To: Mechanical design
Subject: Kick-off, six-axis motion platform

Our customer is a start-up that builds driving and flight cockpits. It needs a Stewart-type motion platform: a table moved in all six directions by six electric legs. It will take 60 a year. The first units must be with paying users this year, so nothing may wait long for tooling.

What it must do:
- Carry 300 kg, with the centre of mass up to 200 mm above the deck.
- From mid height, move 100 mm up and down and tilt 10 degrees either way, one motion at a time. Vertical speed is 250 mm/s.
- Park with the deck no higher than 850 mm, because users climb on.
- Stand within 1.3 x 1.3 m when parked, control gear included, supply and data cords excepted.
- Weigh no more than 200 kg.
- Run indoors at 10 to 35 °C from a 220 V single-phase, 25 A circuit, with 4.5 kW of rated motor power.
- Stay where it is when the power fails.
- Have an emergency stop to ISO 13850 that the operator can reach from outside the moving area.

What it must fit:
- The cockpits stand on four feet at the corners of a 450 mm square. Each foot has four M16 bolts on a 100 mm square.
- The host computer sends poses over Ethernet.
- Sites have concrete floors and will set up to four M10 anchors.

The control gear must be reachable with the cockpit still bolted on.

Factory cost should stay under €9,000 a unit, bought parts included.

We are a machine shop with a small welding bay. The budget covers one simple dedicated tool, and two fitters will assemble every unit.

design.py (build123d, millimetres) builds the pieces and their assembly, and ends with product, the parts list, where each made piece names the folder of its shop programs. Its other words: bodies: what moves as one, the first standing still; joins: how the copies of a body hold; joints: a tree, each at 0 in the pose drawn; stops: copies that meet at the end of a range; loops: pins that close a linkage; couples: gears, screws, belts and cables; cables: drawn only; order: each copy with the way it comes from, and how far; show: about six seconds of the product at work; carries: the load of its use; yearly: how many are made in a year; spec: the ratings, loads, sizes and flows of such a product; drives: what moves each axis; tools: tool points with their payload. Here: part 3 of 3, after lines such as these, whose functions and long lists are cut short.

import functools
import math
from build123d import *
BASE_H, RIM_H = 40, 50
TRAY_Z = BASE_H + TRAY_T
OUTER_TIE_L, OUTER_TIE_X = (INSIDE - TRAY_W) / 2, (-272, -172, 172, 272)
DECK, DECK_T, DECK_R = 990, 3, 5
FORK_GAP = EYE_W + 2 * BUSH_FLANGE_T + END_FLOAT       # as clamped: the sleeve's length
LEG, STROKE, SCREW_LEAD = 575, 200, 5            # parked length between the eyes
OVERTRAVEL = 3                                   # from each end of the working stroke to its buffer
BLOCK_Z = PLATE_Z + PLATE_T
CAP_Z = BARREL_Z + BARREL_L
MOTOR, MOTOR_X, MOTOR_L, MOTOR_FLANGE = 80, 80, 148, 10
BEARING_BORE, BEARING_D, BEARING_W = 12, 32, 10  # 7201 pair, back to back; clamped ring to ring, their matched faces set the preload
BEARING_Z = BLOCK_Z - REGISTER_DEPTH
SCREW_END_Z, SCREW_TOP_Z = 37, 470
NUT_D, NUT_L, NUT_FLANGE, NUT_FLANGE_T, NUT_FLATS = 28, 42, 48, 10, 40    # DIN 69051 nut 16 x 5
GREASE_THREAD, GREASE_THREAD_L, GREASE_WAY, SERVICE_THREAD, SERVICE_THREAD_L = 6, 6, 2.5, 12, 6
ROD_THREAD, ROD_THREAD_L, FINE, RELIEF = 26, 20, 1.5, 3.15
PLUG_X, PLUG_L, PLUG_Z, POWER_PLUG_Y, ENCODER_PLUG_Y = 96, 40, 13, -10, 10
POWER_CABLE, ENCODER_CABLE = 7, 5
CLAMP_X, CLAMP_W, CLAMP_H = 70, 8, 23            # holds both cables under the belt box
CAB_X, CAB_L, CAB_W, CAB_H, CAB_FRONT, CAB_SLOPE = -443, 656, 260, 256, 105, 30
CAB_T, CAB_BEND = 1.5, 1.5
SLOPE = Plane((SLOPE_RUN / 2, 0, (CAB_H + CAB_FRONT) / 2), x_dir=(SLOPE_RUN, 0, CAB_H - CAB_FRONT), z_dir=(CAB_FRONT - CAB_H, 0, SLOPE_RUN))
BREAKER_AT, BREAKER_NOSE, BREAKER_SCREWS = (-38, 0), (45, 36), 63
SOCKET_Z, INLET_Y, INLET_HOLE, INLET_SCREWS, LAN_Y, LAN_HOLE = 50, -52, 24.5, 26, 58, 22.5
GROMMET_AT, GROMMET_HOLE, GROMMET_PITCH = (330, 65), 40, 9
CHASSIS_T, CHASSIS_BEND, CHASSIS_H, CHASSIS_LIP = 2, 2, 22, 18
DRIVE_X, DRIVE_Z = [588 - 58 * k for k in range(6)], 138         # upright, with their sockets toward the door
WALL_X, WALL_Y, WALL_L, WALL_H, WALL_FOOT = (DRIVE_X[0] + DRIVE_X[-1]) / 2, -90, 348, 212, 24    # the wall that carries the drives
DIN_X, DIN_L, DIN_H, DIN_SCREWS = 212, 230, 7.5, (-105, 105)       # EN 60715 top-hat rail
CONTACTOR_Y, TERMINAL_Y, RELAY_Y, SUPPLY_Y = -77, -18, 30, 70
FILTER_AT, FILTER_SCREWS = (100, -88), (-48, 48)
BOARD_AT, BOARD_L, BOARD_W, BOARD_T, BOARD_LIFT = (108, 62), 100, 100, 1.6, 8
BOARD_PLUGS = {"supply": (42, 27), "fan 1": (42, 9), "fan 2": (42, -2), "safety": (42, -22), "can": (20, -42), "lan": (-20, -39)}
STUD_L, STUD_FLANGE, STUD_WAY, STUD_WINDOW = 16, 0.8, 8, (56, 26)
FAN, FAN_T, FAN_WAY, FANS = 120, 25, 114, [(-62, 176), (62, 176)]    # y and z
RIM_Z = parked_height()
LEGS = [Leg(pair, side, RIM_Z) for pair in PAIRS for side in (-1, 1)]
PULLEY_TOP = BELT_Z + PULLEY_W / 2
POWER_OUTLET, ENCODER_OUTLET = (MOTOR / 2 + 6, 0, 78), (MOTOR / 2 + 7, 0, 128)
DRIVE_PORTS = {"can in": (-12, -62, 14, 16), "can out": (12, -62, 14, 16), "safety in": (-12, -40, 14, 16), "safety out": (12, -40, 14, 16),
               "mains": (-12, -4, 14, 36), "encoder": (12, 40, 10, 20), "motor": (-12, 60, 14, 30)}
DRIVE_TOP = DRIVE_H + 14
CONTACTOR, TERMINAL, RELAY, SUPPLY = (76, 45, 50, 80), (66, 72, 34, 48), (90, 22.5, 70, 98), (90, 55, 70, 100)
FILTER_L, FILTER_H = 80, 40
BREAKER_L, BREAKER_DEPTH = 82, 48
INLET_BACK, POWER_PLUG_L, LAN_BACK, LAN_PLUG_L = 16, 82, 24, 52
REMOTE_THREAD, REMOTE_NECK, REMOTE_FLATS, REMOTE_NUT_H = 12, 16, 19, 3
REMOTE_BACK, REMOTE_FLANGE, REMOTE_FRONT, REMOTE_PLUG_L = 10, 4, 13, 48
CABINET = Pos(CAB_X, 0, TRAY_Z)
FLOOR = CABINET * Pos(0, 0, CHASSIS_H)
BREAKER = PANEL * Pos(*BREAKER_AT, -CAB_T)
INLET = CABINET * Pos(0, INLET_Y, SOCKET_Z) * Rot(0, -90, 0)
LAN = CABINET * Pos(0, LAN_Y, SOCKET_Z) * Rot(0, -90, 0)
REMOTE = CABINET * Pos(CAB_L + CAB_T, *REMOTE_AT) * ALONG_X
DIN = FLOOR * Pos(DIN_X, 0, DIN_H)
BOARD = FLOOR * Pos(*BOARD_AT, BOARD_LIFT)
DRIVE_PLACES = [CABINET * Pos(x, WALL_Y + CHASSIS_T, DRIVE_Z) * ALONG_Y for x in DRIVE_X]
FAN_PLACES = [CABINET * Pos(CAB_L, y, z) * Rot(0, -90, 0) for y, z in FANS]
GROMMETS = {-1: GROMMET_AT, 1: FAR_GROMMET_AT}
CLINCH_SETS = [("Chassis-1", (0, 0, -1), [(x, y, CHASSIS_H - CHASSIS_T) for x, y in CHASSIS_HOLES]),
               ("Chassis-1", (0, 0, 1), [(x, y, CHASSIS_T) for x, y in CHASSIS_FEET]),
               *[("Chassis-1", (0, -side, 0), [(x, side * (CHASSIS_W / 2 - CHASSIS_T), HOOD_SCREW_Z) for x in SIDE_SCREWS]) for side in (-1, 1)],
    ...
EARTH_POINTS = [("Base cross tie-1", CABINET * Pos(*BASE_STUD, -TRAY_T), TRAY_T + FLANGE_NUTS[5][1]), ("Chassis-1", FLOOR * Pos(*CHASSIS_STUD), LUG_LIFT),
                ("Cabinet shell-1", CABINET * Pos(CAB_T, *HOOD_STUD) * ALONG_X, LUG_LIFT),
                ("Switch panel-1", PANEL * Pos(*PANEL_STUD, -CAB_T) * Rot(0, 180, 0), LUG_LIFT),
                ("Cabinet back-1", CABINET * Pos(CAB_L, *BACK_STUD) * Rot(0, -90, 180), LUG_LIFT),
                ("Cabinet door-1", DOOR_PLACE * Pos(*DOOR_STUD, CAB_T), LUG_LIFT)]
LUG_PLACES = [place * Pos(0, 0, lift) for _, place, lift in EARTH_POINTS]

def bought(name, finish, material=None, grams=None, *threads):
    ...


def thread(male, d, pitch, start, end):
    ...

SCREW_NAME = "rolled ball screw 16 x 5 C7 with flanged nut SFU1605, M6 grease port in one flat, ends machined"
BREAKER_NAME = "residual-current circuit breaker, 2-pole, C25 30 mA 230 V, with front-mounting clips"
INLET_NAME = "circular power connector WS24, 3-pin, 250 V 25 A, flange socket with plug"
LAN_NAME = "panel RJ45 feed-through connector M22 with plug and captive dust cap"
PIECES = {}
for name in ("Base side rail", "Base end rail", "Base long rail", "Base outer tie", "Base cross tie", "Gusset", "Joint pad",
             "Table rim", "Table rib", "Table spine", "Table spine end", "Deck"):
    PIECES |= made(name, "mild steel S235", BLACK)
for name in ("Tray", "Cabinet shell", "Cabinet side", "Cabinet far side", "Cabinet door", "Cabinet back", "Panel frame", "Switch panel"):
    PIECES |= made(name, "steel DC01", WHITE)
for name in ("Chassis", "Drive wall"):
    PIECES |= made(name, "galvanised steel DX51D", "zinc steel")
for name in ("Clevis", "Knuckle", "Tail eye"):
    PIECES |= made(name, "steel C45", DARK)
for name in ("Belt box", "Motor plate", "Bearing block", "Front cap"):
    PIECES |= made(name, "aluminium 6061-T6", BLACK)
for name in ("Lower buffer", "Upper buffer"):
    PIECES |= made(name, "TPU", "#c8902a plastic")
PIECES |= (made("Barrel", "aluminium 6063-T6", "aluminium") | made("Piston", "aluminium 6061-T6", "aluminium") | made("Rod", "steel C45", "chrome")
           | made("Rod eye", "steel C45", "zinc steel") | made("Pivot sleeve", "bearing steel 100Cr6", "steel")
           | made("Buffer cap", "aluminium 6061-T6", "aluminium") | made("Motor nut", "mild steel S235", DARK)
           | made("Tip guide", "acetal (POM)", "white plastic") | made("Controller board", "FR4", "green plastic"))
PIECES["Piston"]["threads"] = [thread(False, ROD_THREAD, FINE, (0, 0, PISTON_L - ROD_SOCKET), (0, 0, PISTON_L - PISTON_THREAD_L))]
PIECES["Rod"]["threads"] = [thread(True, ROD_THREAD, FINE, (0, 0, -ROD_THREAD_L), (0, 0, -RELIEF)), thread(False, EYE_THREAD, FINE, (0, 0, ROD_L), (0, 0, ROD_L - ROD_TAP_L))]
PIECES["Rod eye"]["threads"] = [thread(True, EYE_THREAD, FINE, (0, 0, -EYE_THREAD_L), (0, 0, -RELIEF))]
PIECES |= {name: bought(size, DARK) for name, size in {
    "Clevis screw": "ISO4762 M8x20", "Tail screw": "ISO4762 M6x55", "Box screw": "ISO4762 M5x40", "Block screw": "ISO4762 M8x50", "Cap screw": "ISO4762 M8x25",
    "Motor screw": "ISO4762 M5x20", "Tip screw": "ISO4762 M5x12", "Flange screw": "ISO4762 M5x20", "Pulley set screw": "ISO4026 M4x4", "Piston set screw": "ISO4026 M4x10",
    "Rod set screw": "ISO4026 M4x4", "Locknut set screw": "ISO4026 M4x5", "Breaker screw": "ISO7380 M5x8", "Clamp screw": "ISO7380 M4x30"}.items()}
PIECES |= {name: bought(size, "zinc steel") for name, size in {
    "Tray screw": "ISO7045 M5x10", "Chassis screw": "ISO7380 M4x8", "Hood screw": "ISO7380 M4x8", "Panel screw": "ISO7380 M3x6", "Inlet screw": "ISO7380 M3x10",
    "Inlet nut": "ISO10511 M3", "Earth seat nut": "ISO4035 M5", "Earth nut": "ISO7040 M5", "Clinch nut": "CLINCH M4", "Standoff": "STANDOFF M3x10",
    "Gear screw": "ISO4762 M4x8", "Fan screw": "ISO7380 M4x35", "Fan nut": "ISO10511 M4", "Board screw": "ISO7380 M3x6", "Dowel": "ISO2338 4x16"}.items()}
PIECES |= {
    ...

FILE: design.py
    "Ball screw": bought(SCREW_NAME, "steel", "bearing steel 100Cr6", 570, thread(True, BEARING_BORE, 1, (0, 0, PULLEY_TOP), (0, 0, BEARING_Z + 2)),
                         thread(False, 5, 0.8, (0, 0, SCREW_TOP_Z), (0, 0, SCREW_TOP_Z - 12))),
    "Ball nut": bought(SCREW_NAME, "steel", "bearing steel 100Cr6", 190,
                       thread(False, GREASE_THREAD, 1, (0, NUT_FLATS / 2, NUT_FLANGE_T / 2), (0, NUT_FLATS / 2 - GREASE_THREAD_L, NUT_FLANGE_T / 2))),
    "Motor plug": bought("keyed in-line motor and brake connector, 6-pin, 250 V 9 A", "black plastic", "PA6", 14),
    "Encoder plug": bought("keyed in-line encoder connector, 9-pin", "white plastic", "PA6", 10),
    "Cable clamp": bought("twin cable clamp with centre screw hole, for 7 and 5 mm cables", "black plastic", "PA6", 5),
    "Grommet": bought("split grommet with strain relief for six cables, for a 40 mm hole", "black rubber", "rubber EPDM", 11),
    "Breaker": bought(BREAKER_NAME, "white plastic", "PA6-GF30 V0", 190, *[thread(False, 5, 0.8, (x, 0, 0), (x, 0, -9)) for x in (-BREAKER_SCREWS / 2, BREAKER_SCREWS / 2)]),
    "Breaker handle": bought(BREAKER_NAME, "#1d4fc4 plastic", "PA6-GF30 V0", 2),
    "Power inlet": bought(INLET_NAME, "#77705f paint", "zinc", 45),
    "Inlet insert": bought(INLET_NAME, "black plastic", "PBT-GF30 V0", 8),
    "Power plug": bought(INLET_NAME, "#77705f paint", "zinc", 90),
    "Network socket": bought(LAN_NAME, "black plastic", "PA6", 22, thread(True, 22, 1.5, (0, 0, 0), (0, 0, -12))),
    "Network socket nut": bought("plastic locknut M22 x 1.5", "black plastic", "PA6", 1.5, thread(False, 22, 1.5, (0, 0, -CAB_T), (0, 0, -CAB_T - 5))),
    "Network plug": bought(LAN_NAME, "dark grey plastic", "PA6", 12),
    "Remote stop socket": bought("panel socket M12 A-coded, 4-pin, 60 V 4 A, neck M16 x 1.5", "zinc steel", "zinc", 16,
                                 thread(True, REMOTE_NECK, FINE, (0, 0, 0), (0, 0, -REMOTE_BACK)), thread(False, REMOTE_THREAD, 1, (0, 0, REMOTE_FRONT), (0, 0, REMOTE_FLANGE))),
    "Remote stop socket nut": bought("connector locknut M16 x 1.5", "zinc steel", "brass", 3, thread(False, REMOTE_NECK, FINE, (0, 0, 0), (0, 0, REMOTE_NUT_H))),
    "Remote stop plug": bought("plug M12 A-coded, 4-pin, with locking clip that only a screwdriver opens, on the 5 m cord of a latching emergency stop box for screw mounting, 2 NC contacts 24 V 3 A",
                               "black plastic", "PA6", 18,
                               thread(True, REMOTE_THREAD, 1, (0, 0, REMOTE_FRONT), (0, 0, REMOTE_FLANGE))),

    "Servo drive": bought("AC servo drive 220 V 750 W, 5.5 A, 16.9 A peak, CANopen, two-channel safe torque off, brake output, braking resistor and fan",
                          "dark grey plastic", "PC-ABS V0", 1100),
    "Warning plate": bought("engraved plate 490 x 22 x 1.5, two 5.5 holes: DO NOT RUN BEFORE ALL FOUR FLOOR ANCHORS ARE TIGHTENED", "#f2c200 paint", "aluminium", 43),
    "Equipment rail": bought("DIN rail EN 60715 35 x 7.5, 230 long", "zinc steel", "steel", 80),
    "Contactor": bought("DIN-rail contactor 25 A AC-3, 3 NO and 1 NC mirror contact, coil 24 V DC 5.4 W", "light grey plastic", "PA6-GF30 V0", 480),
    "Safety relay": bought("DIN-rail safety relay 24 V DC 2 W, two channels with cross-fault detection, monitored start, 4 NO 6 A and 1 NC", "yellow plastic", "PA6 V0", 190),
    "Power supply": bought("DIN-rail power supply 230 V to 24 V 4 A 96 W, fused", "dark grey plastic", "PC V0", 420),
    "Terminal block": bought("DIN-rail distribution terminal block 80 A, 3-pole (L, N, PE), 12 outlets a pole", "#3f6fb5 plastic", "PA6 V0", 220),
    "Mains filter": bought("mains EMI filter 250 V 30 A", "steel", "steel", 260),
    "Filter terminals": bought("mains EMI filter 250 V 30 A", "black plastic", "PA6 V0", 8),
    "Earth stud": bought("weld stud ISO 13918 PT M5 x 16", "copper", "steel", 2, thread(True, 5, 0.8, (0, 0, STUD_L), (0, 0, STUD_FLANGE))),
    "Earth lug": bought("earth ring terminal M5, 2.5 mm2", "brass", "copper", 2),
    "Fan": bought("fan 120 x 25, 24 V 4 W", "black plastic", "PBT-GF30 V0", 160),
}


def named(name, first, last=None):
    return [f"{name}-{k}" for k in range(first, (last or first) + 1)]


def of_leg(n, name, count=1, skip=0):
    """The copies of a piece that belong to leg n, which has `count` of them."""
    return named(name, skip + (n - 1) * count + 1, skip + n * count)


def put(names, way, travel):
    return {"put": [names] if isinstance(names, str) else names, "from": list(way), "travel": travel}


def along(names, *moves):
    return {"put": names, "path": [list(move) for move in moves]}


def group(name, *steps):
    return {"group": name, "steps": list(steps)}


def start(*names):
    return {"put": list(names)}


def in_place(names, how):
    return {"put": names, "in_place": how}


def hinge(name, on, moves, frame, where, axis, swing=None):
    return {"name": name, "type": "hinge", "on": on, "moves": moves, "at": list(frame.from_local_coords(where)), "axis": list(axis)} | ({"range": swing} if swing else {})


X, Y, Z = Vector(1, 0, 0), Vector(0, 1, 0), Vector(0, 0, 1)
BASE_TUBES = named("Base side rail", 1, 2) + named("Base end rail", 1, 2)
TABLE = named("Table rim", 1, 4) + named("Table rib", 1, 2) + ["Table spine-1", "Deck-1"] + named("Table spine end", 1, 4) + named("Joint pad", 4, 6)
BODIES = {"base": BASE_TUBES, "table": TABLE}
JOINTS, LOOPS, COUPLES, DRIVES, STOPS, JOINS, LEG_STEPS = [], [], [], [], [], [], []
FOOT_STEPS, HANGER_STEPS, FOOT_PIN_STEPS, HEAD_PIN_STEPS = [], [], [], []

for n, leg in enumerate(LEGS, 1):
    one = lambda name: f"{name}-{n}"
    some = functools.partial(of_leg, n)
    clevis, clevis_screws, knuckle, pin, nut = some("Clevis", 2), some("Clevis screw", 8), some("Knuckle", 2), some("Pin", 4), some("Pin nut", 4)
    knuckle_bushes, tail_bushes, rod_bushes = some("Eye bush", 4), some("Eye bush", 2, 24), some("Eye bush", 2, 36)
    sleeves, tail_sleeve, rod_sleeve = some("Pivot sleeve", 2), f"Pivot sleeve-{12 + n}", f"Pivot sleeve-{18 + n}"
    tail_dowel, pad_dowels = f"Dowel-{12 + n}", some("Dowel", 2, 18)
    outer, inner, o_rings, grubs = some("Bearing outer ring", 2), some("Bearing inner ring", 2), some("O-ring", 2), some("Pulley set screw", 2)
    up, out, across = leg.barrel.z_dir, leg.barrel.x_dir, leg.barrel.y_dir

    BODIES["table"] += [clevis[1], *clevis_screws[4:], pad_dowels[1], pin[2], nut[2], sleeves[1]]
    BODIES[f"lower knuckle {n}"] = [knuckle[0], *knuckle_bushes[:2], pin[1], nut[1], tail_sleeve]
    BODIES[f"barrel {n}"] = [*map(one, ("Barrel", "Tail eye", "Belt box", "Motor plate", "Bearing block", "Shaft seal", "Lower buffer", "Buffer cap", "Upper buffer", "Service plug", "Front cap",
                                        "Bearing shim", "Breather", "Rod bush", "Wiper", "Servo motor", "Belt", "Motor plug", "Encoder plug", "Cable clamp", "Clamp screw")), *tail_bushes, *outer, *o_rings,
                             *some("Tail screw", 4), *some("Box screw", 2), *some("Dowel", 2), tail_dowel, *some("Block screw", 4), *some("Cap screw", 4),
                             *some("Motor screw", 4), *some("Motor nut", 4)]
    BODIES[f"motor shaft {n}"] = [*map(one, ("Motor shaft", "Motor key", "Motor pulley")), grubs[1]]
    BODIES[f"ball screw {n}"] = [*map(one, ("Ball screw", "Locknut", "Locknut set screw", "Seal sleeve", "Screw key", "Screw pulley", "Tip guide", "Tip screw")), *inner, grubs[0]]
    BODIES[f"rod {n}"] = [*map(one, ("Rod", "Piston", "Ball nut", "Grease nipple", "Piston set screw", "Rod set screw", "Eye shim", "Rod eye")),
                          *some("Flange screw", 6), *some("Guide ring", 2), *rod_bushes]
    BODIES[f"upper knuckle {n}"] = [knuckle[1], *knuckle_bushes[2:], pin[3], nut[3], rod_sleeve]

    # The rod is free to turn in the barrel; its two universal joints take the nut's torque.
    JOINTS += [hinge(f"foot roll {n}", "base", f"lower knuckle {n}", leg.lower, (0, 0, 0), leg.lower.x_dir * -leg.side, [-34, 22]),
               hinge(f"foot pitch {n}", f"lower knuckle {n}", f"barrel {n}", leg.barrel, (0, 0, 0), across, [-22, 30]),
               {"name": f"leg {n}", "type": "turn-slide", "on": f"barrel {n}", "moves": f"rod {n}", "at": list(leg.barrel.from_local_coords((0, 0, CAP_Z))),
                "axis": list(up), "range": {"slide": [-OVERTRAVEL, STROKE + OVERTRAVEL], "turn": [-25, 25]}},
               hinge(f"head pitch {n}", f"rod {n}", f"upper knuckle {n}", leg.rod, (0, 0, LEG), leg.rod.y_dir, [-22, 30]),
               hinge(f"screw {n}", f"barrel {n}", f"ball screw {n}", leg.barrel, (0, 0, BLOCK_Z), up),
               hinge(f"motor {n}", f"barrel {n}", f"motor shaft {n}", leg.barrel, (MOTOR_X, 0, BLOCK_Z), up)]
    if n == 1:
        JOINTS.append(hinge("head roll 1", "upper knuckle 1", "table", leg.upper, (0, 0, 0), leg.upper.x_dir * leg.side, [-34, 22]))
    else:
        # The head pin closes the loop in both ears of its clevis.
        LOOPS += [{"between": [f"upper knuckle {n}", "table"], "at": list(leg.upper.from_local_coords((x, 0, 0))), "axis": list(leg.upper.x_dir)} for x in (-FORK_GAP / 2, FORK_GAP / 2)]
    COUPLES += [{"follows": f"screw {n}", "drive": f"leg {n}.slide", "ratio": -360 / SCREW_LEAD, "between": [one("Ball screw"), one("Ball nut")], "unit": True},
                {"follows": f"motor {n}", "drive": f"screw {n}", "between": [one("Motor pulley"), one("Screw pulley")], "belt": one("Belt")}]
    # 2.39 N m through the 1:1 belt and the 5 mm lead at 85 % gives 2550 N; the drive limits its peak to 150 %, and the brake holds 4000 N either way.
    DRIVES.append({"joint": f"leg {n}.slide", "by": [one("Servo motor"), one("Motor shaft")], "rated": 2550, "peak": 3800, "speed": 250, "brake": True})
    STOPS += [{"joint": f"leg {n}.slide", "at": -OVERTRAVEL, "between": [one("Ball nut"), one("Buffer cap")]},
              {"joint": f"leg {n}.slide", "at": STROKE + OVERTRAVEL, "between": [one("Piston"), one("Upper buffer")]}]

    eyes = [knuckle[0]] * 2 + [knuckle[1]] * 2 + [one("Tail eye")] * 2 + [one("Rod eye")] * 2
    JOINS += [[bush, eye, "press"] for bush, eye in zip(knuckle_bushes + tail_bushes + rod_bushes, eyes)]
    JOINS += [[dowel, one("Motor plate"), "press"] for dowel in some("Dowel", 2)] + [[tail_dowel, one("Belt box"), "press"]]
    JOINS += [[pad_dowels[0], f"Joint pad-{(n + 1) // 2}", "press"], [pad_dowels[1], f"Joint pad-{4 + n // 2 % 3}", "press"]]
    JOINS += [[one("Shaft seal"), one("Bearing block"), "press"], [one("Rod bush"), one("Front cap"), "press"], [one("Wiper"), one("Front cap"), "press"],
              [one("Lower buffer"), one("Bearing block"), "press"], [one("Buffer cap"), one("Lower buffer"), "press"], [one("Upper buffer"), one("Front cap"), "press"]]

    def bushed(name, eye, bushes, sleeve, axis):
        return group(f"{name} {n}", start(eye), put(bushes[0], axis, 15), put(bushes[1], -axis, 15), put(sleeve, axis, 30))

    LEG_STEPS.append(group(
        f"cylinder {n}",
        start(one("Ball screw"), one("Ball nut")), put(one("Grease nipple"), -out, 10),
        put(one("Piston"), up, 350), put(some("Flange screw", 6), -up, 30), in_place(some("Guide ring", 2), "opened"),
        put(one("Tip guide"), up, 15), put(one("Tip screw"), up, 15),
        put(one("Rod"), up, 270), put(one("Piston set screw"), leg.piston.x_dir, 15),
        group(f"thrust bearing {n}", start(one("Bearing block")), put(one("Shaft seal"), -up, 35), put(one("Bearing shim"), -up, 25), put([outer[1], inner[1]], -up, 25),
              put([outer[0], inner[0]], -up, 15), put(o_rings[0], up, 20), put(one("Lower buffer"), up, 10), put(one("Buffer cap"), up, 10)),
        put(one("Seal sleeve"), -up, 80), put(f"@thrust bearing {n}", -up, 130), put(one("Locknut"), -up, 45), put(one("Locknut set screw"), out, 10),
        put(one("Barrel"), up, 450),
        group(f"plate {n}", start(one("Motor plate")), put(some("Dowel", 2), -up, 15)),
        put(f"@plate {n}", -up, 50), put(some("Block screw", 4), -up, 55),
        group(f"cap {n}", start(one("Front cap")), put(o_rings[1], -up, 35), put(one("Rod bush"), -up, 35), put(one("Upper buffer"), -up, 10), put(one("Wiper"), up, 10)),
        put(f"@cap {n}", up, 100), put(some("Cap screw", 4), up, 30), put(one("Breather"), out, 10), put(one("Service plug"), -out, 10),
        group(f"servo {n}", start(one("Servo motor"), one("Motor shaft")), put(one("Motor key"), out, 8), put(one("Motor pulley"), -up, 35), put(grubs[1], out, 12)),
        put(f"@servo {n}", up, 45), put(some("Motor nut", 4), -up, 10), put(some("Motor screw", 4), up, 25), put(one("Screw key"), out, 6),
        # With the motor slid in, the belt is looped over its pulley and the screw's pulley is pushed into the slack loop; then the motor is drawn out and clamped.
        in_place([one("Belt")], "threaded"), put(one("Screw pulley"), -up, 35), put(grubs[0], out, 20),
        group(f"box {n}", start(one("Belt box")), put(tail_dowel, -up, 15)), put(f"@box {n}", -up, 40), put(some("Box screw", 2), -up, 50),
        bushed("tail", one("Tail eye"), tail_bushes, tail_sleeve, across), put(f"@tail {n}", -up, 10), put(some("Tail screw", 4), -up, 60),
        bushed("head", one("Rod eye"), rod_bushes, rod_sleeve, leg.rod.y_dir), put(one("Eye shim"), up, 10), put(f"@head {n}", up, 35), put(one("Rod set screw"), leg.rod.y_dir, 8),
        bushed("lower joint", knuckle[0], knuckle_bushes[:2], sleeves[0], leg.lower.x_dir), put(f"@lower joint {n}", -leg.lower.z_dir, 40),
        put(pin[1], leg.lower.y_dir, 70), put(nut[1], -leg.lower.y_dir, 20),
        bushed("upper joint", knuckle[1], knuckle_bushes[2:], sleeves[1], leg.upper.x_dir), put(f"@upper joint {n}", -leg.upper.z_dir, 40),
        put(pin[3], leg.upper.y_dir, 70), put(nut[3], -leg.upper.y_dir, 20),
        put(one("Motor plug"), out, 50), put(one("Encoder plug"), out, 50), put(one("Cable clamp"), -up, 20), put(one("Clamp screw"), -up, 35)))
    FOOT_STEPS += [put(pad_dowels[0], Z, 15), put(clevis[0], Z, 10), put(clevis_screws[:4], Z, 25)]
    HANGER_STEPS += [put(pad_dowels[1], -Z, 15), put(clevis[1], -Z, 10), put(clevis_screws[4:], -Z, 25)]
    FOOT_PIN_STEPS += [put(f"@cylinder {n}", Z, 45), put(pin[0], leg.lower.x_dir, 70), put(nut[0], -leg.lower.x_dir, 20)]
    HEAD_PIN_STEPS += [put(pin[2], leg.upper.x_dir, 70), put(nut[2], -leg.upper.x_dir, 20)]


def welds(pairs):
    return [[a, b, "weld"] for a, b in pairs]


# The frames are MIG welded, the deck stitch welded; the hood's seams are TIG welded and ground, its panel frame spot welded.
# The welding jig holds each pad by its two reamed pilot holes; the twelve joint centres are measured after welding and entered in the controller.
# Weld beads and the ground-off points of the mitres are not drawn
# Every screw and thread of the legs and clevises is set with medium threadlocker, which is not listed as a join
RAILS = ["Base side rail-1", "Base end rail-1", "Base side rail-2", "Base end rail-2"]
RIMS = named("Table rim", 1, 4)
JOINS += welds(zip(RAILS, RAILS[1:] + RAILS[:1])) + welds(zip(RIMS, RIMS[1:] + RIMS[:1]))
JOINS += welds((f"Gusset-{k + 1}", RAILS[j]) for k in range(4) for j in (k - 1, k))
JOINS += welds((rail, end) for rail in named("Base long rail", 1, 2) for end in named("Base end rail", 1, 2))
JOINS += welds((tie, f"{rail}-{side}") for side in (1, 2) for tie in of_leg(side, "Base outer tie", 4) for rail in ("Base side rail", "Base long rail"))
JOINS += welds((tie, rail) for tie in named("Base cross tie", 1, 3) for rail in named("Base long rail", 1, 2))
JOINS += welds([("Joint pad-1", "Base outer tie-1"), ("Joint pad-1", "Base outer tie-2"), ("Joint pad-2", "Base cross tie-3"), ("Joint pad-2", "Base end rail-1"),
                ("Joint pad-3", "Base outer tie-5"), ("Joint pad-3", "Base outer tie-6")])
JOINS += welds((rib, rim) for rib in named("Table rib", 1, 2) for rim in (RIMS[0], RIMS[2], "Table spine-1"))
JOINS += welds([("Table spine end-1", "Table rib-1"), ("Table spine end-1", RIMS[3]), ("Table spine end-2", "Table rib-2"), ("Table spine end-2", RIMS[1]),
                ("Joint pad-4", RIMS[3]), ("Joint pad-4", "Table spine end-1"), ("Joint pad-5", "Table rib-2"), ("Joint pad-6", "Table rib-2")])
JOINS += welds((f"Table spine end-{k}", member) for k in (3, 4) for member in ("Table rib-2", RIMS[1], f"Joint pad-{k + 2}"))
JOINS += welds(("Deck-1", member) for member in RIMS + named("Table rib", 1, 2))
JOINS += welds(("Cabinet shell-1", piece) for piece in ("Cabinet side-1", "Cabinet far side-1", "Panel frame-1"))
RAIL_GEAR = ["Contactor-1", "Terminal block-1", "Safety relay-1", "Power supply-1"]
JOINS += [[module, "Equipment rail-1", "snap"] for module in RAIL_GEAR] + [["Network plug-1", "Network socket-1", "snap"]]
JOINS += [["Grommet-1", "Cabinet side-1", "press"], ["Grommet-2", "Cabinet far side-1", "press"]]
JOINS += welds((f"Earth stud-{k}", holder) for k, (holder, _, _) in enumerate(EARTH_POINTS, 1))
JOINS += [[standoff, "Chassis-1", "press"] for standoff in named("Standoff", 1, 4)]
CLINCH_STEPS, count = {}, 0
for holder, way, points in CLINCH_SETS:
    nuts, count = named("Clinch nut", count + 1, count + len(points)), count + len(points)
    JOINS += [[nut, holder, "press"] for nut in nuts]
    steps = CLINCH_STEPS.setdefault(holder, [])
    if holder == "Chassis-1":
        for side in (-1, 1):
            half = [nut for nut, point in zip(nuts, points) if point[1] * side > 0]
            # Off the sheet, in past the chassis's lips, and away downward
            steps += [along(half, Vector(way) * 4, Y * -25 * side, Z * -CAB_H)] if half else []
    else:
        steps.append(along(nuts, Vector(way) * 30, Z * -CAB_H))


def earthed(k):
    """The steps that weld earth stud k to its sheet and fix its wire."""
    way = Plane(EARTH_POINTS[k - 1][1]).z_dir
    return [put(name, way, CAB_L + 20) for name in (f"Earth stud-{k}", f"Earth seat nut-{k - 1}", f"Earth lug-{k}", f"Earth nut-{k}")]


NORMAL = SLOPE.z_dir
ORDER = [
    start(RAILS[0]), put(RAILS[1], Z, 50), put(RAILS[2], Z, 50), put(RAILS[3], Z, 50),
    put(named("Base long rail", 1, 2), Z, 50), put(named("Base outer tie", 1, 8), Z, 50), put(named("Base cross tie", 1, 3), Z, 50),
    put(named("Gusset", 1, 4), Z, 50), put(named("Joint pad", 1, 3), Z, 10),
    put("Earth stud-1", Z, 20),
    group("switchgear",
          start("Chassis-1"), *CLINCH_STEPS["Chassis-1"], put(named("Standoff", 1, 4), -Z, 12), *earthed(2),
          put("Tray-1", -Z, 10), put(named("Chassis screw", 1, 6), -Z, 12),
          put("Equipment rail-1", Z, 10), put(named("Gear screw", 13, 14), Z, 12),
          group("wall", start("Drive wall-1"), *CLINCH_STEPS["Drive wall-1"]),
          put(["Mains filter-1", *named("Filter terminals", 1, 2)], Z, 10), put("@wall", Z, 10), put(named("Gear screw", 15, 20), Z, 12),
          *[put(module, Z, 15) for module in RAIL_GEAR],
          put("Controller board-1", Z, 10), put(named("Board screw", 1, 4), Z, 10)),
    put("@switchgear", Z, 30), put("Warning plate-1", Z, 10), put(named("Tray screw", 1, 4), Z, 16), put("Earth flange nut-1", Z, 200), put("Earth lug-1", Z, 200), put("Earth nut-1", Z, 200),
    # The hood goes on once, before any cable passes it; door, back and switch panel come off with legs and table in place.
    group("hood",
          start("Cabinet shell-1"), *CLINCH_STEPS["Cabinet shell-1"], put("Panel frame-1", -NORMAL, 10), put("Cabinet side-1", -Y, 10),
          group("far side", start("Cabinet far side-1"), *CLINCH_STEPS["Cabinet far side-1"]), put("@far side", Y, 10), *earthed(3),
          put(["Power inlet-1", "Inlet insert-1"], -X, 25), put(named("Inlet screw", 1, 4), -X, 12), put(named("Inlet nut", 1, 4), X, CAB_L + 20),
          put("Network socket-1", -X, 30), put("Network socket nut-1", X, CAB_L + 20)),
    put("@hood", Z, CAB_H), put(named("Hood screw", 1, 3), -Y, 12), put(named("Hood screw", 4, 6), Y, 12), put(named("Hood screw", 7, 8), -X, 12),
    put(named("Servo drive", 1, 6), Y, CAB_W), put(named("Gear screw", 1, 12), Y, CAB_W),
    *FOOT_STEPS, *LEG_STEPS,
    # An assembly stand cradles each barrel at its parked lean and holds its upper knuckle, until the table has come down on a hoist and is pinned.
    *FOOT_PIN_STEPS,
    group("table top",
          start(RIMS[0]), put(RIMS[1], Z, 60), put(RIMS[2], Z, 60), put(RIMS[3], Z, 60), put(named("Table rib", 1, 2), Z, 60),
          put(["Table spine-1", *named("Table spine end", 1, 4)], Z, 60), put(named("Joint pad", 4, 6), -Z, 10), put("Deck-1", Z, 10), *HANGER_STEPS),
    put("@table top", Z, 60), *HEAD_PIN_STEPS, put("Grommet-1", -Y, 10), put("Grommet-2", Y, 10),
    group("back", start("Cabinet back-1"), *earthed(5), put(named("Fan", 1, 2), -X, 10), put(named("Fan screw", 1, 8), X, 40), put(named("Fan nut", 1, 8), -X, 12),
          put("Remote stop socket-1", X, 15), put("Remote stop socket nut-1", -X, 15)),
    put("@back", X, 40), put(named("Hood screw", 9, 12), X, 12),
    group("door", start("Cabinet door-1"), *earthed(6)), put("@door", Y, 20), put(named("Hood screw", 13, 18), Y, 12),
    group("switches",
          start("Switch panel-1"), *earthed(4), put(["Breaker-1", "Breaker handle-1"], -NORMAL, 25), put(named("Breaker screw", 1, 2), NORMAL, 12)),
    put("@switches", NORMAL, 60), put(named("Panel screw", 1, 10), NORMAL, 10),
    put("Power plug-1", -X, 20), put("Network plug-1", -X, 20), put("Remote stop plug-1", X, 20),
]


# ---------------------------------------------------------------- wiring
# Mains, 220 V 25 A, every core 2.5 mm2: inlet > breaker > filter > contactor > terminal block > six drives, about 14 A together with the full payload.
# Earth: inlet > terminal block > a stud each on base and tray, chassis, hood, switch panel, back and door; and > drives > the motor cables' earth core.
# The supply cord is gripped by the clamp in its plug's tail; the plug is drawn as one piece
# 24 V 4 A: from the supply, tapped ahead of the contactor > safety relay (0.1 A) and through it contactor coil (0.23 A) and six brakes (2.5 A);
#   > controller board (0.1 A), and from there two fans (0.34 A).
# Stop: each channel of the safety relay > socket in the back > one of the remote stop's two contacts (pins 1-2, 3-4) > the relay,
#   whose four contacts feed the contactor's coil, both safe-torque-off inputs of all drives, and the drives' brake outputs.
#   So a stop, a pulled plug, a broken lead or a power cut takes the torque away and lets all six brakes fall in.
#   The remote stop is the only one; its box is screwed down at the operator's place, outside the table's sweep
# Start: the safety relay stays off until the board's relay has closed and opened again at the host's command, with the contactor's mirror contact closed.
#   The board only reads the relay's fifth contact and asks for that start; no plug on it can bridge the stop.
# Motor n and brake n: drive n (4.2 A, limited to 6.3 A; 24 V 0.42 A) > motor cable (4 x 0.75 + 2 x 0.34 mm2) > plug > lead.
# Encoder n: drive n (5 V) > shielded cable > plug > lead. It counts the turns without power, and its drive keeps the leg between 0 and STROKE.
#   At each start the legs creep onto their lower buffers at a third of the rated thrust; a zero that has moved by 1 mm bars the run until it is set anew.
#   A leg that falls 2 mm behind its command trips its drive, and the controller stops the other five.
# Data: host > network socket > board; board > CAN > drive 6 > ... > drive 1, which terminates the bus.
def lay(d, finish, *corners):
    """A cable along (body, point) corners, each rounded as widely as its neighbours allow."""
    points = [point for _, point in corners]
    ways = [(b - a).normalized() for a, b in zip(points, points[1:])]
    turns = [0, *(math.tan(math.radians(a.get_angle(b)) / 2) for a, b in zip(ways, ways[1:])), 0]
    room = [(b - a).length / max(s + t, 1e-6) for a, b, s, t in zip(points, points[1:], turns, turns[1:])]
    through = [(corners[0][0], points[0], ways[0])]
    for k in range(1, len(points) - 1):
        reach = min(room[k - 1], room[k]) * turns[k]
        through += [(corners[k][0], points[k] - ways[k - 1] * reach, ways[k - 1]), (corners[k][0], points[k] + ways[k] * reach, ways[k])]
    through.append((corners[-1][0], points[-1], ways[-1]))
    kept = [a for a, b in zip(through, through[1:]) if (a[1] - b[1]).length > 2] + through[-1:]
    return {"d": d, "finish": finish, "through": [[body, list(point), list(way)] for body, point, way in kept]}


def fixed(place, *points):
    return [("base", (place * Pos(*point)).position) for point in points]


def onto(place, x, y, z, rise):
    """The last two corners of a cable that comes down on a terminal."""
    return fixed(place, (x, y, z + rise), (x, y, z))


def drive_port(n, port, rise):
    return onto(DRIVE_PLACES[n - 1], *DRIVE_PORTS[port][:2], DRIVE_TOP, rise)


def to_drive(n, port, rise, lift=0):
    """The last corners of a cable that comes along the drives' fronts, from the way between them and the rail."""
    return fixed(CABINET, (WAY_X - 28, WALL_Y + CHASSIS_T + DRIVE_TOP + rise, DRIVE_Z - DRIVE_PORTS[port][1] + lift)) + drive_port(n, port, rise)


def board_plug(name, rise):
    return onto(BOARD, *BOARD_PLUGS[name], BOARD_T, rise)


def rail_terminal(module, middle, end, y, rise):
    return onto(DIN, end * (module[0] / 2 - 8), middle + y, module[2], rise)


def filter_terminal(end, y, rise):
    return onto(FLOOR, FILTER_AT[0] + end * (FILTER_L / 2 - 10), FILTER_AT[1] + y, FILTER_H + 8, rise)


RUBBER, BROWN, BLUE, EARTH, GREY, YELLOW = "black rubber", "brown plastic", "blue plastic", "green plastic", "grey plastic", "yellow plastic"
# From each leg to the cabinet's side: the way over the tray (x, y, z), and the place in the grommet.
TRAY_WAYS = [([(-330, -235, 50), (-200, -225, 50), (-122, -205, 100)], -1), ([(-20, -395, 55), (-5, -305, 62), (-113, -225, 118)], 0),
             ([(370, -175, 50), (150, -175, 48), (-30, -175, 62), (-104, -180, 104)], 1), ([(370, 175, 50), (150, 175, 48), (-138, 175, 62), (-212, 180, 104)], 1),
             ([(-20, 395, 55), (-60, 285, 62), (-221, 225, 118)], 0), ([(-345, 250, 50), (-300, 195, 62), (-230, 190, 102)], -1)]
WAY_X, LANE_Y = 264, 104                         # cables cross between rail and drives, and run along both walls
REMOTE_LANE_Y = 116                              # the remote stop's leads run between that lane and the door
LEAD_BOWS = (14, 14, 24, 24, 24, 55)             # how far each encoder's lead hangs off its motor
CABLES = []
for n, leg in enumerate(LEGS, 1):
    wall = -1 if n <= 3 else 1
    way, shift = TRAY_WAYS[n - 1]
    on_leg = lambda *points: [(f"barrel {n}", leg.barrel.from_local_coords((x, y * leg.side, z))) for x, y, z in points]
    inner, outer, edge, clamped = PLUG_X - PLUG_L / 2, PLUG_X + PLUG_L / 2, MOTOR_X + MOTOR / 2, CLAMP_X - CLAMP_W / 2
    x, z = MOTOR_X + POWER_OUTLET[0], BLOCK_Z + POWER_OUTLET[2]
    CABLES.append(lay(6, RUBBER, *on_leg((x, 0, z), (x, 0, z - 40), (edge + 17, POWER_PLUG_Y, BLOCK_Z - 10), (edge + 17, POWER_PLUG_Y, PLUG_Z), (outer, POWER_PLUG_Y, PLUG_Z))))
    x, z = MOTOR_X + ENCODER_OUTLET[0], BLOCK_Z + ENCODER_OUTLET[2]
    bow = edge + LEAD_BOWS[n - 1]
    CABLES.append(lay(5, RUBBER, *on_leg((x, 0, z), (edge + 25, 0, z), (bow, ENCODER_PLUG_Y, BLOCK_Z + 30), (bow, ENCODER_PLUG_Y, PLUG_Z), (outer, ENCODER_PLUG_Y, PLUG_Z))))
    for d, y, bend, port, lift in ((POWER_CABLE, POWER_PLUG_Y, 24, "motor", 0), (ENCODER_CABLE, ENCODER_PLUG_Y, 17, "encoder", GROMMET_PITCH)):
        hole_x, hole_z = GROMMETS[wall][0] + shift * GROMMET_PITCH, GROMMETS[wall][1] - GROMMET_PITCH / 2 + lift
        socket, z = drive_port(n, port, LANE_Y - WALL_Y - CHASSIS_T - DRIVE_TOP), DRIVE_Z - DRIVE_PORTS[port][1] + shift * d
        across_way = [(WAY_X + 22, -LANE_Y, hole_z), (WAY_X, -LANE_Y, hole_z), (WAY_X, LANE_Y - 26, z), (WAY_X, LANE_Y, z)] if wall < 0 else []
        CABLES.append(lay(d, RUBBER, *on_leg((inner, y, PLUG_Z), (clamped, y, PLUG_Z), (clamped - bend, y, PLUG_Z), (clamped - bend, 100, PLUG_Z + lift)),
                          *fixed(Location(), *[(x, y, z + lift) for x, y, z in way]),
                          *fixed(CABINET, (hole_x, wall * (CAB_W / 2 + 5), hole_z), (hole_x, wall * (CAB_W / 2 - 4), hole_z), (hole_x, wall * LANE_Y, hole_z), *across_way), *socket))
    CABLES.append(lay(8, GREY, *rail_terminal(TERMINAL, TERMINAL_Y, 1, 10 * n - 35, 116 - 4 * n)[::-1], *to_drive(n, "mains", 46 - 3 * n, 32 - 4 * n)))
    if n > 1:
        CABLES += [lay(5, colour, *drive_port(n, f"{bus} out", 20)[::-1], *drive_port(n - 1, f"{bus} in", 20)) for bus, colour in (("can", BLUE), ("safety", YELLOW))]

for y, colour in ((-7, BROWN), (7, BLUE)):
    depth, half = -BREAKER_DEPTH / 2, BREAKER_L / 2
    CABLES += [lay(4, colour, *fixed(INLET, (4, -y, -INLET_BACK), (4, -y, -INLET_BACK - 24)), *fixed(BREAKER, (-half - 26, y, depth), (-half, y, depth))),
               lay(4, colour, *fixed(BREAKER, (half, y, depth), (half + 20, y, depth), (half + 20, y - 55, depth)), *filter_terminal(-1, y, 24)),
               lay(4, colour, *filter_terminal(1, y, 52)[::-1], *rail_terminal(CONTACTOR, CONTACTOR_Y, -1, y, 42)),
               lay(4, colour, *rail_terminal(CONTACTOR, CONTACTOR_Y, 1, y, 50)[::-1], *rail_terminal(TERMINAL, TERMINAL_Y, -1, 2 * y - 14, 66)),
               lay(4, colour, *filter_terminal(1, 1.7 * y, 36)[::-1], *rail_terminal(SUPPLY, SUPPLY_Y, -1, y - 18, 24))]
# From each earth lug, and last from the inlet, to the terminal block; the corners between are given on the chassis.
EARTH_STARTS = [fixed(place, (-17, 0, 3), (-31, 0, 3), (-31, 0, 40)) for place in LUG_PLACES] + [fixed(INLET, (-6, 0, -INLET_BACK), (-6, 0, -INLET_BACK - 30))]
EARTH_WAYS = [[(135, -25, 70)], [(79, -46, 80)], [], [], [(CAB_L - 100, LANE_Y, 10), (WAY_X, LANE_Y, 10), (WAY_X, -30, 10), (WAY_X, -30, 75)], [(WAY_X - 24, 20, 150)], []]
for k, (first, way) in enumerate(zip(EARTH_STARTS, EARTH_WAYS)):
    CABLES.append(lay(4, EARTH, *first, *fixed(FLOOR, *way), *rail_terminal(TERMINAL, TERMINAL_Y, -1, 5 * k - 2, 40 + 3 * k)))
for k, (fan, (y, _)) in enumerate(zip(FAN_PLACES, FANS), 1):
    CABLES.append(lay(3, RUBBER, *fixed(fan, (FAN / 2, 0, FAN_T / 2), (FAN / 2 + 11, 0, FAN_T / 2)),
                      *fixed(CABINET, (CAB_L - 60, y, CAB_H - 12), (WAY_X + 20, -4 * k, CAB_H - 16), (WAY_X - 4, -4 * k, CAB_H - 20), (DIN_X, 30 - 4 * k, 145)), *board_plug(f"fan {k}", 108)))
CABLES += [lay(4, GREY, *rail_terminal(SUPPLY, SUPPLY_Y, -1, 20, 24)[::-1], *board_plug("supply", 92)),
           lay(4, GREY, *rail_terminal(SUPPLY, SUPPLY_Y, 1, 0, 20)[::-1], *rail_terminal(RELAY, RELAY_Y, 1, 7, 20)),
           lay(5, YELLOW, *rail_terminal(RELAY, RELAY_Y, 1, -7, 22)[::-1], *rail_terminal(CONTACTOR, CONTACTOR_Y, 1, 18, 42)),
           lay(5, YELLOW, *rail_terminal(RELAY, RELAY_Y, 1, 0, 78)[::-1], *to_drive(6, "safety in", 20)),
           lay(5, GREY, *rail_terminal(RELAY, RELAY_Y, -1, -7, 20)[::-1], *board_plug("safety", 88)),
           lay(5, BLUE, *board_plug("can", 90)[::-1], *fixed(CABINET, (DIN_X, 10, 150), (WAY_X - 16, 30, 190)), *to_drive(6, "can in", 20)),
           lay(5, BLUE, *fixed(LAN, (0, 0, -LAN_BACK), (0, 0, -LAN_BACK - 20)),
               *fixed(BOARD, (-62, -85, 18), (BOARD_PLUGS["lan"][0], -85, 9), (BOARD_PLUGS["lan"][0], -BOARD_W / 2, 9))),
           lay(11, RUBBER, *fixed(INLET, (0, 0, POWER_PLUG_L), (0, 0, POWER_PLUG_L + 45), (5 - TRAY_Z - SOCKET_Z, 0, POWER_PLUG_L + 95), (5 - TRAY_Z - SOCKET_Z, 0, POWER_PLUG_L + 150))),
           lay(5, RUBBER, *fixed(LAN, (0, 0, LAN_PLUG_L), (0, 0, LAN_PLUG_L + 30), (3 - TRAY_Z - SOCKET_Z, 0, LAN_PLUG_L + 85), (3 - TRAY_Z - SOCKET_Z, 0, LAN_PLUG_L + 150)))]
# From the remote stop's socket, the four cores of both channels go to the safety relay
RELAY_INPUT = onto(DIN, 13 - RELAY[0] / 2, RELAY_Y + 7, RELAY[2], 40)
above = RELAY_INPUT[0][1]
CABLES.append(lay(4, YELLOW, *fixed(REMOTE, (0, 0, -REMOTE_BACK), (0, 0, -REMOTE_BACK - 18), (0, REMOTE_LANE_Y, -REMOTE_BACK - 18)),
                  *fixed(Pos(above.X, REMOTE_LANE_Y), (0, 0, REMOTE.position.Z), (0, 0, above.Z)), *RELAY_INPUT))
# The remote stop's cord crosses the fourth leg's cables on the tray, and follows an outer tie off the base
REMOTE_WAY = [(300, 90, 68), (285, 210, 68), *[(OUTER_TIE_X[-1], y, z + 3) for y, z in ((320, BASE_H), (440, BASE_H), (530, BASE_H), (570, 0), (620, 0))]]
CABLES.append(lay(5, RUBBER, *fixed(REMOTE, (0, 0, REMOTE_PLUG_L), (0, 0, REMOTE_PLUG_L + 38)), *fixed(Location(), *REMOTE_WAY)))


def pose(*strokes, seconds=0.9):
    return {"move": {f"leg {n}.slide": stroke for n, stroke in enumerate(strokes, 1)}, "seconds": seconds}


product = {
    "name": "Six-axis electric motion platform",
    "yearly": 60,
    "pieces": PIECES,
    "bodies": BODIES,
    "joins": JOINS,
    "joints": JOINTS,
    "loops": LOOPS,
    "couples": COUPLES,
    "drives": DRIVES,
    "stops": STOPS,
    "cables": CABLES,
    "order": ORDER,
    "tools": [{"on": "Deck-1", "at": [0, 0, RIM_Z + RIM_H + DECK_T], "payload_kg": 300}],
    "carries": [{"on": ["Deck-1"], "newtons": 3000}],
    "show": [pose(150, 150, 150, 150, 150, 150, seconds=1.2), pose(60, 25, 40, 160, 175, 140), pose(140, 175, 160, 40, 25, 60), pose(170, 60, 70, 70, 60, 170),
             pose(160, 45, 160, 45, 160, 45), pose(60, 100, 160, 50, 105, 150), pose(0, 0, 0, 0, 0, 0, seconds=1.2)],
    "spec": {"grams": 160000, "volts": 220, "watts": 4500},
}
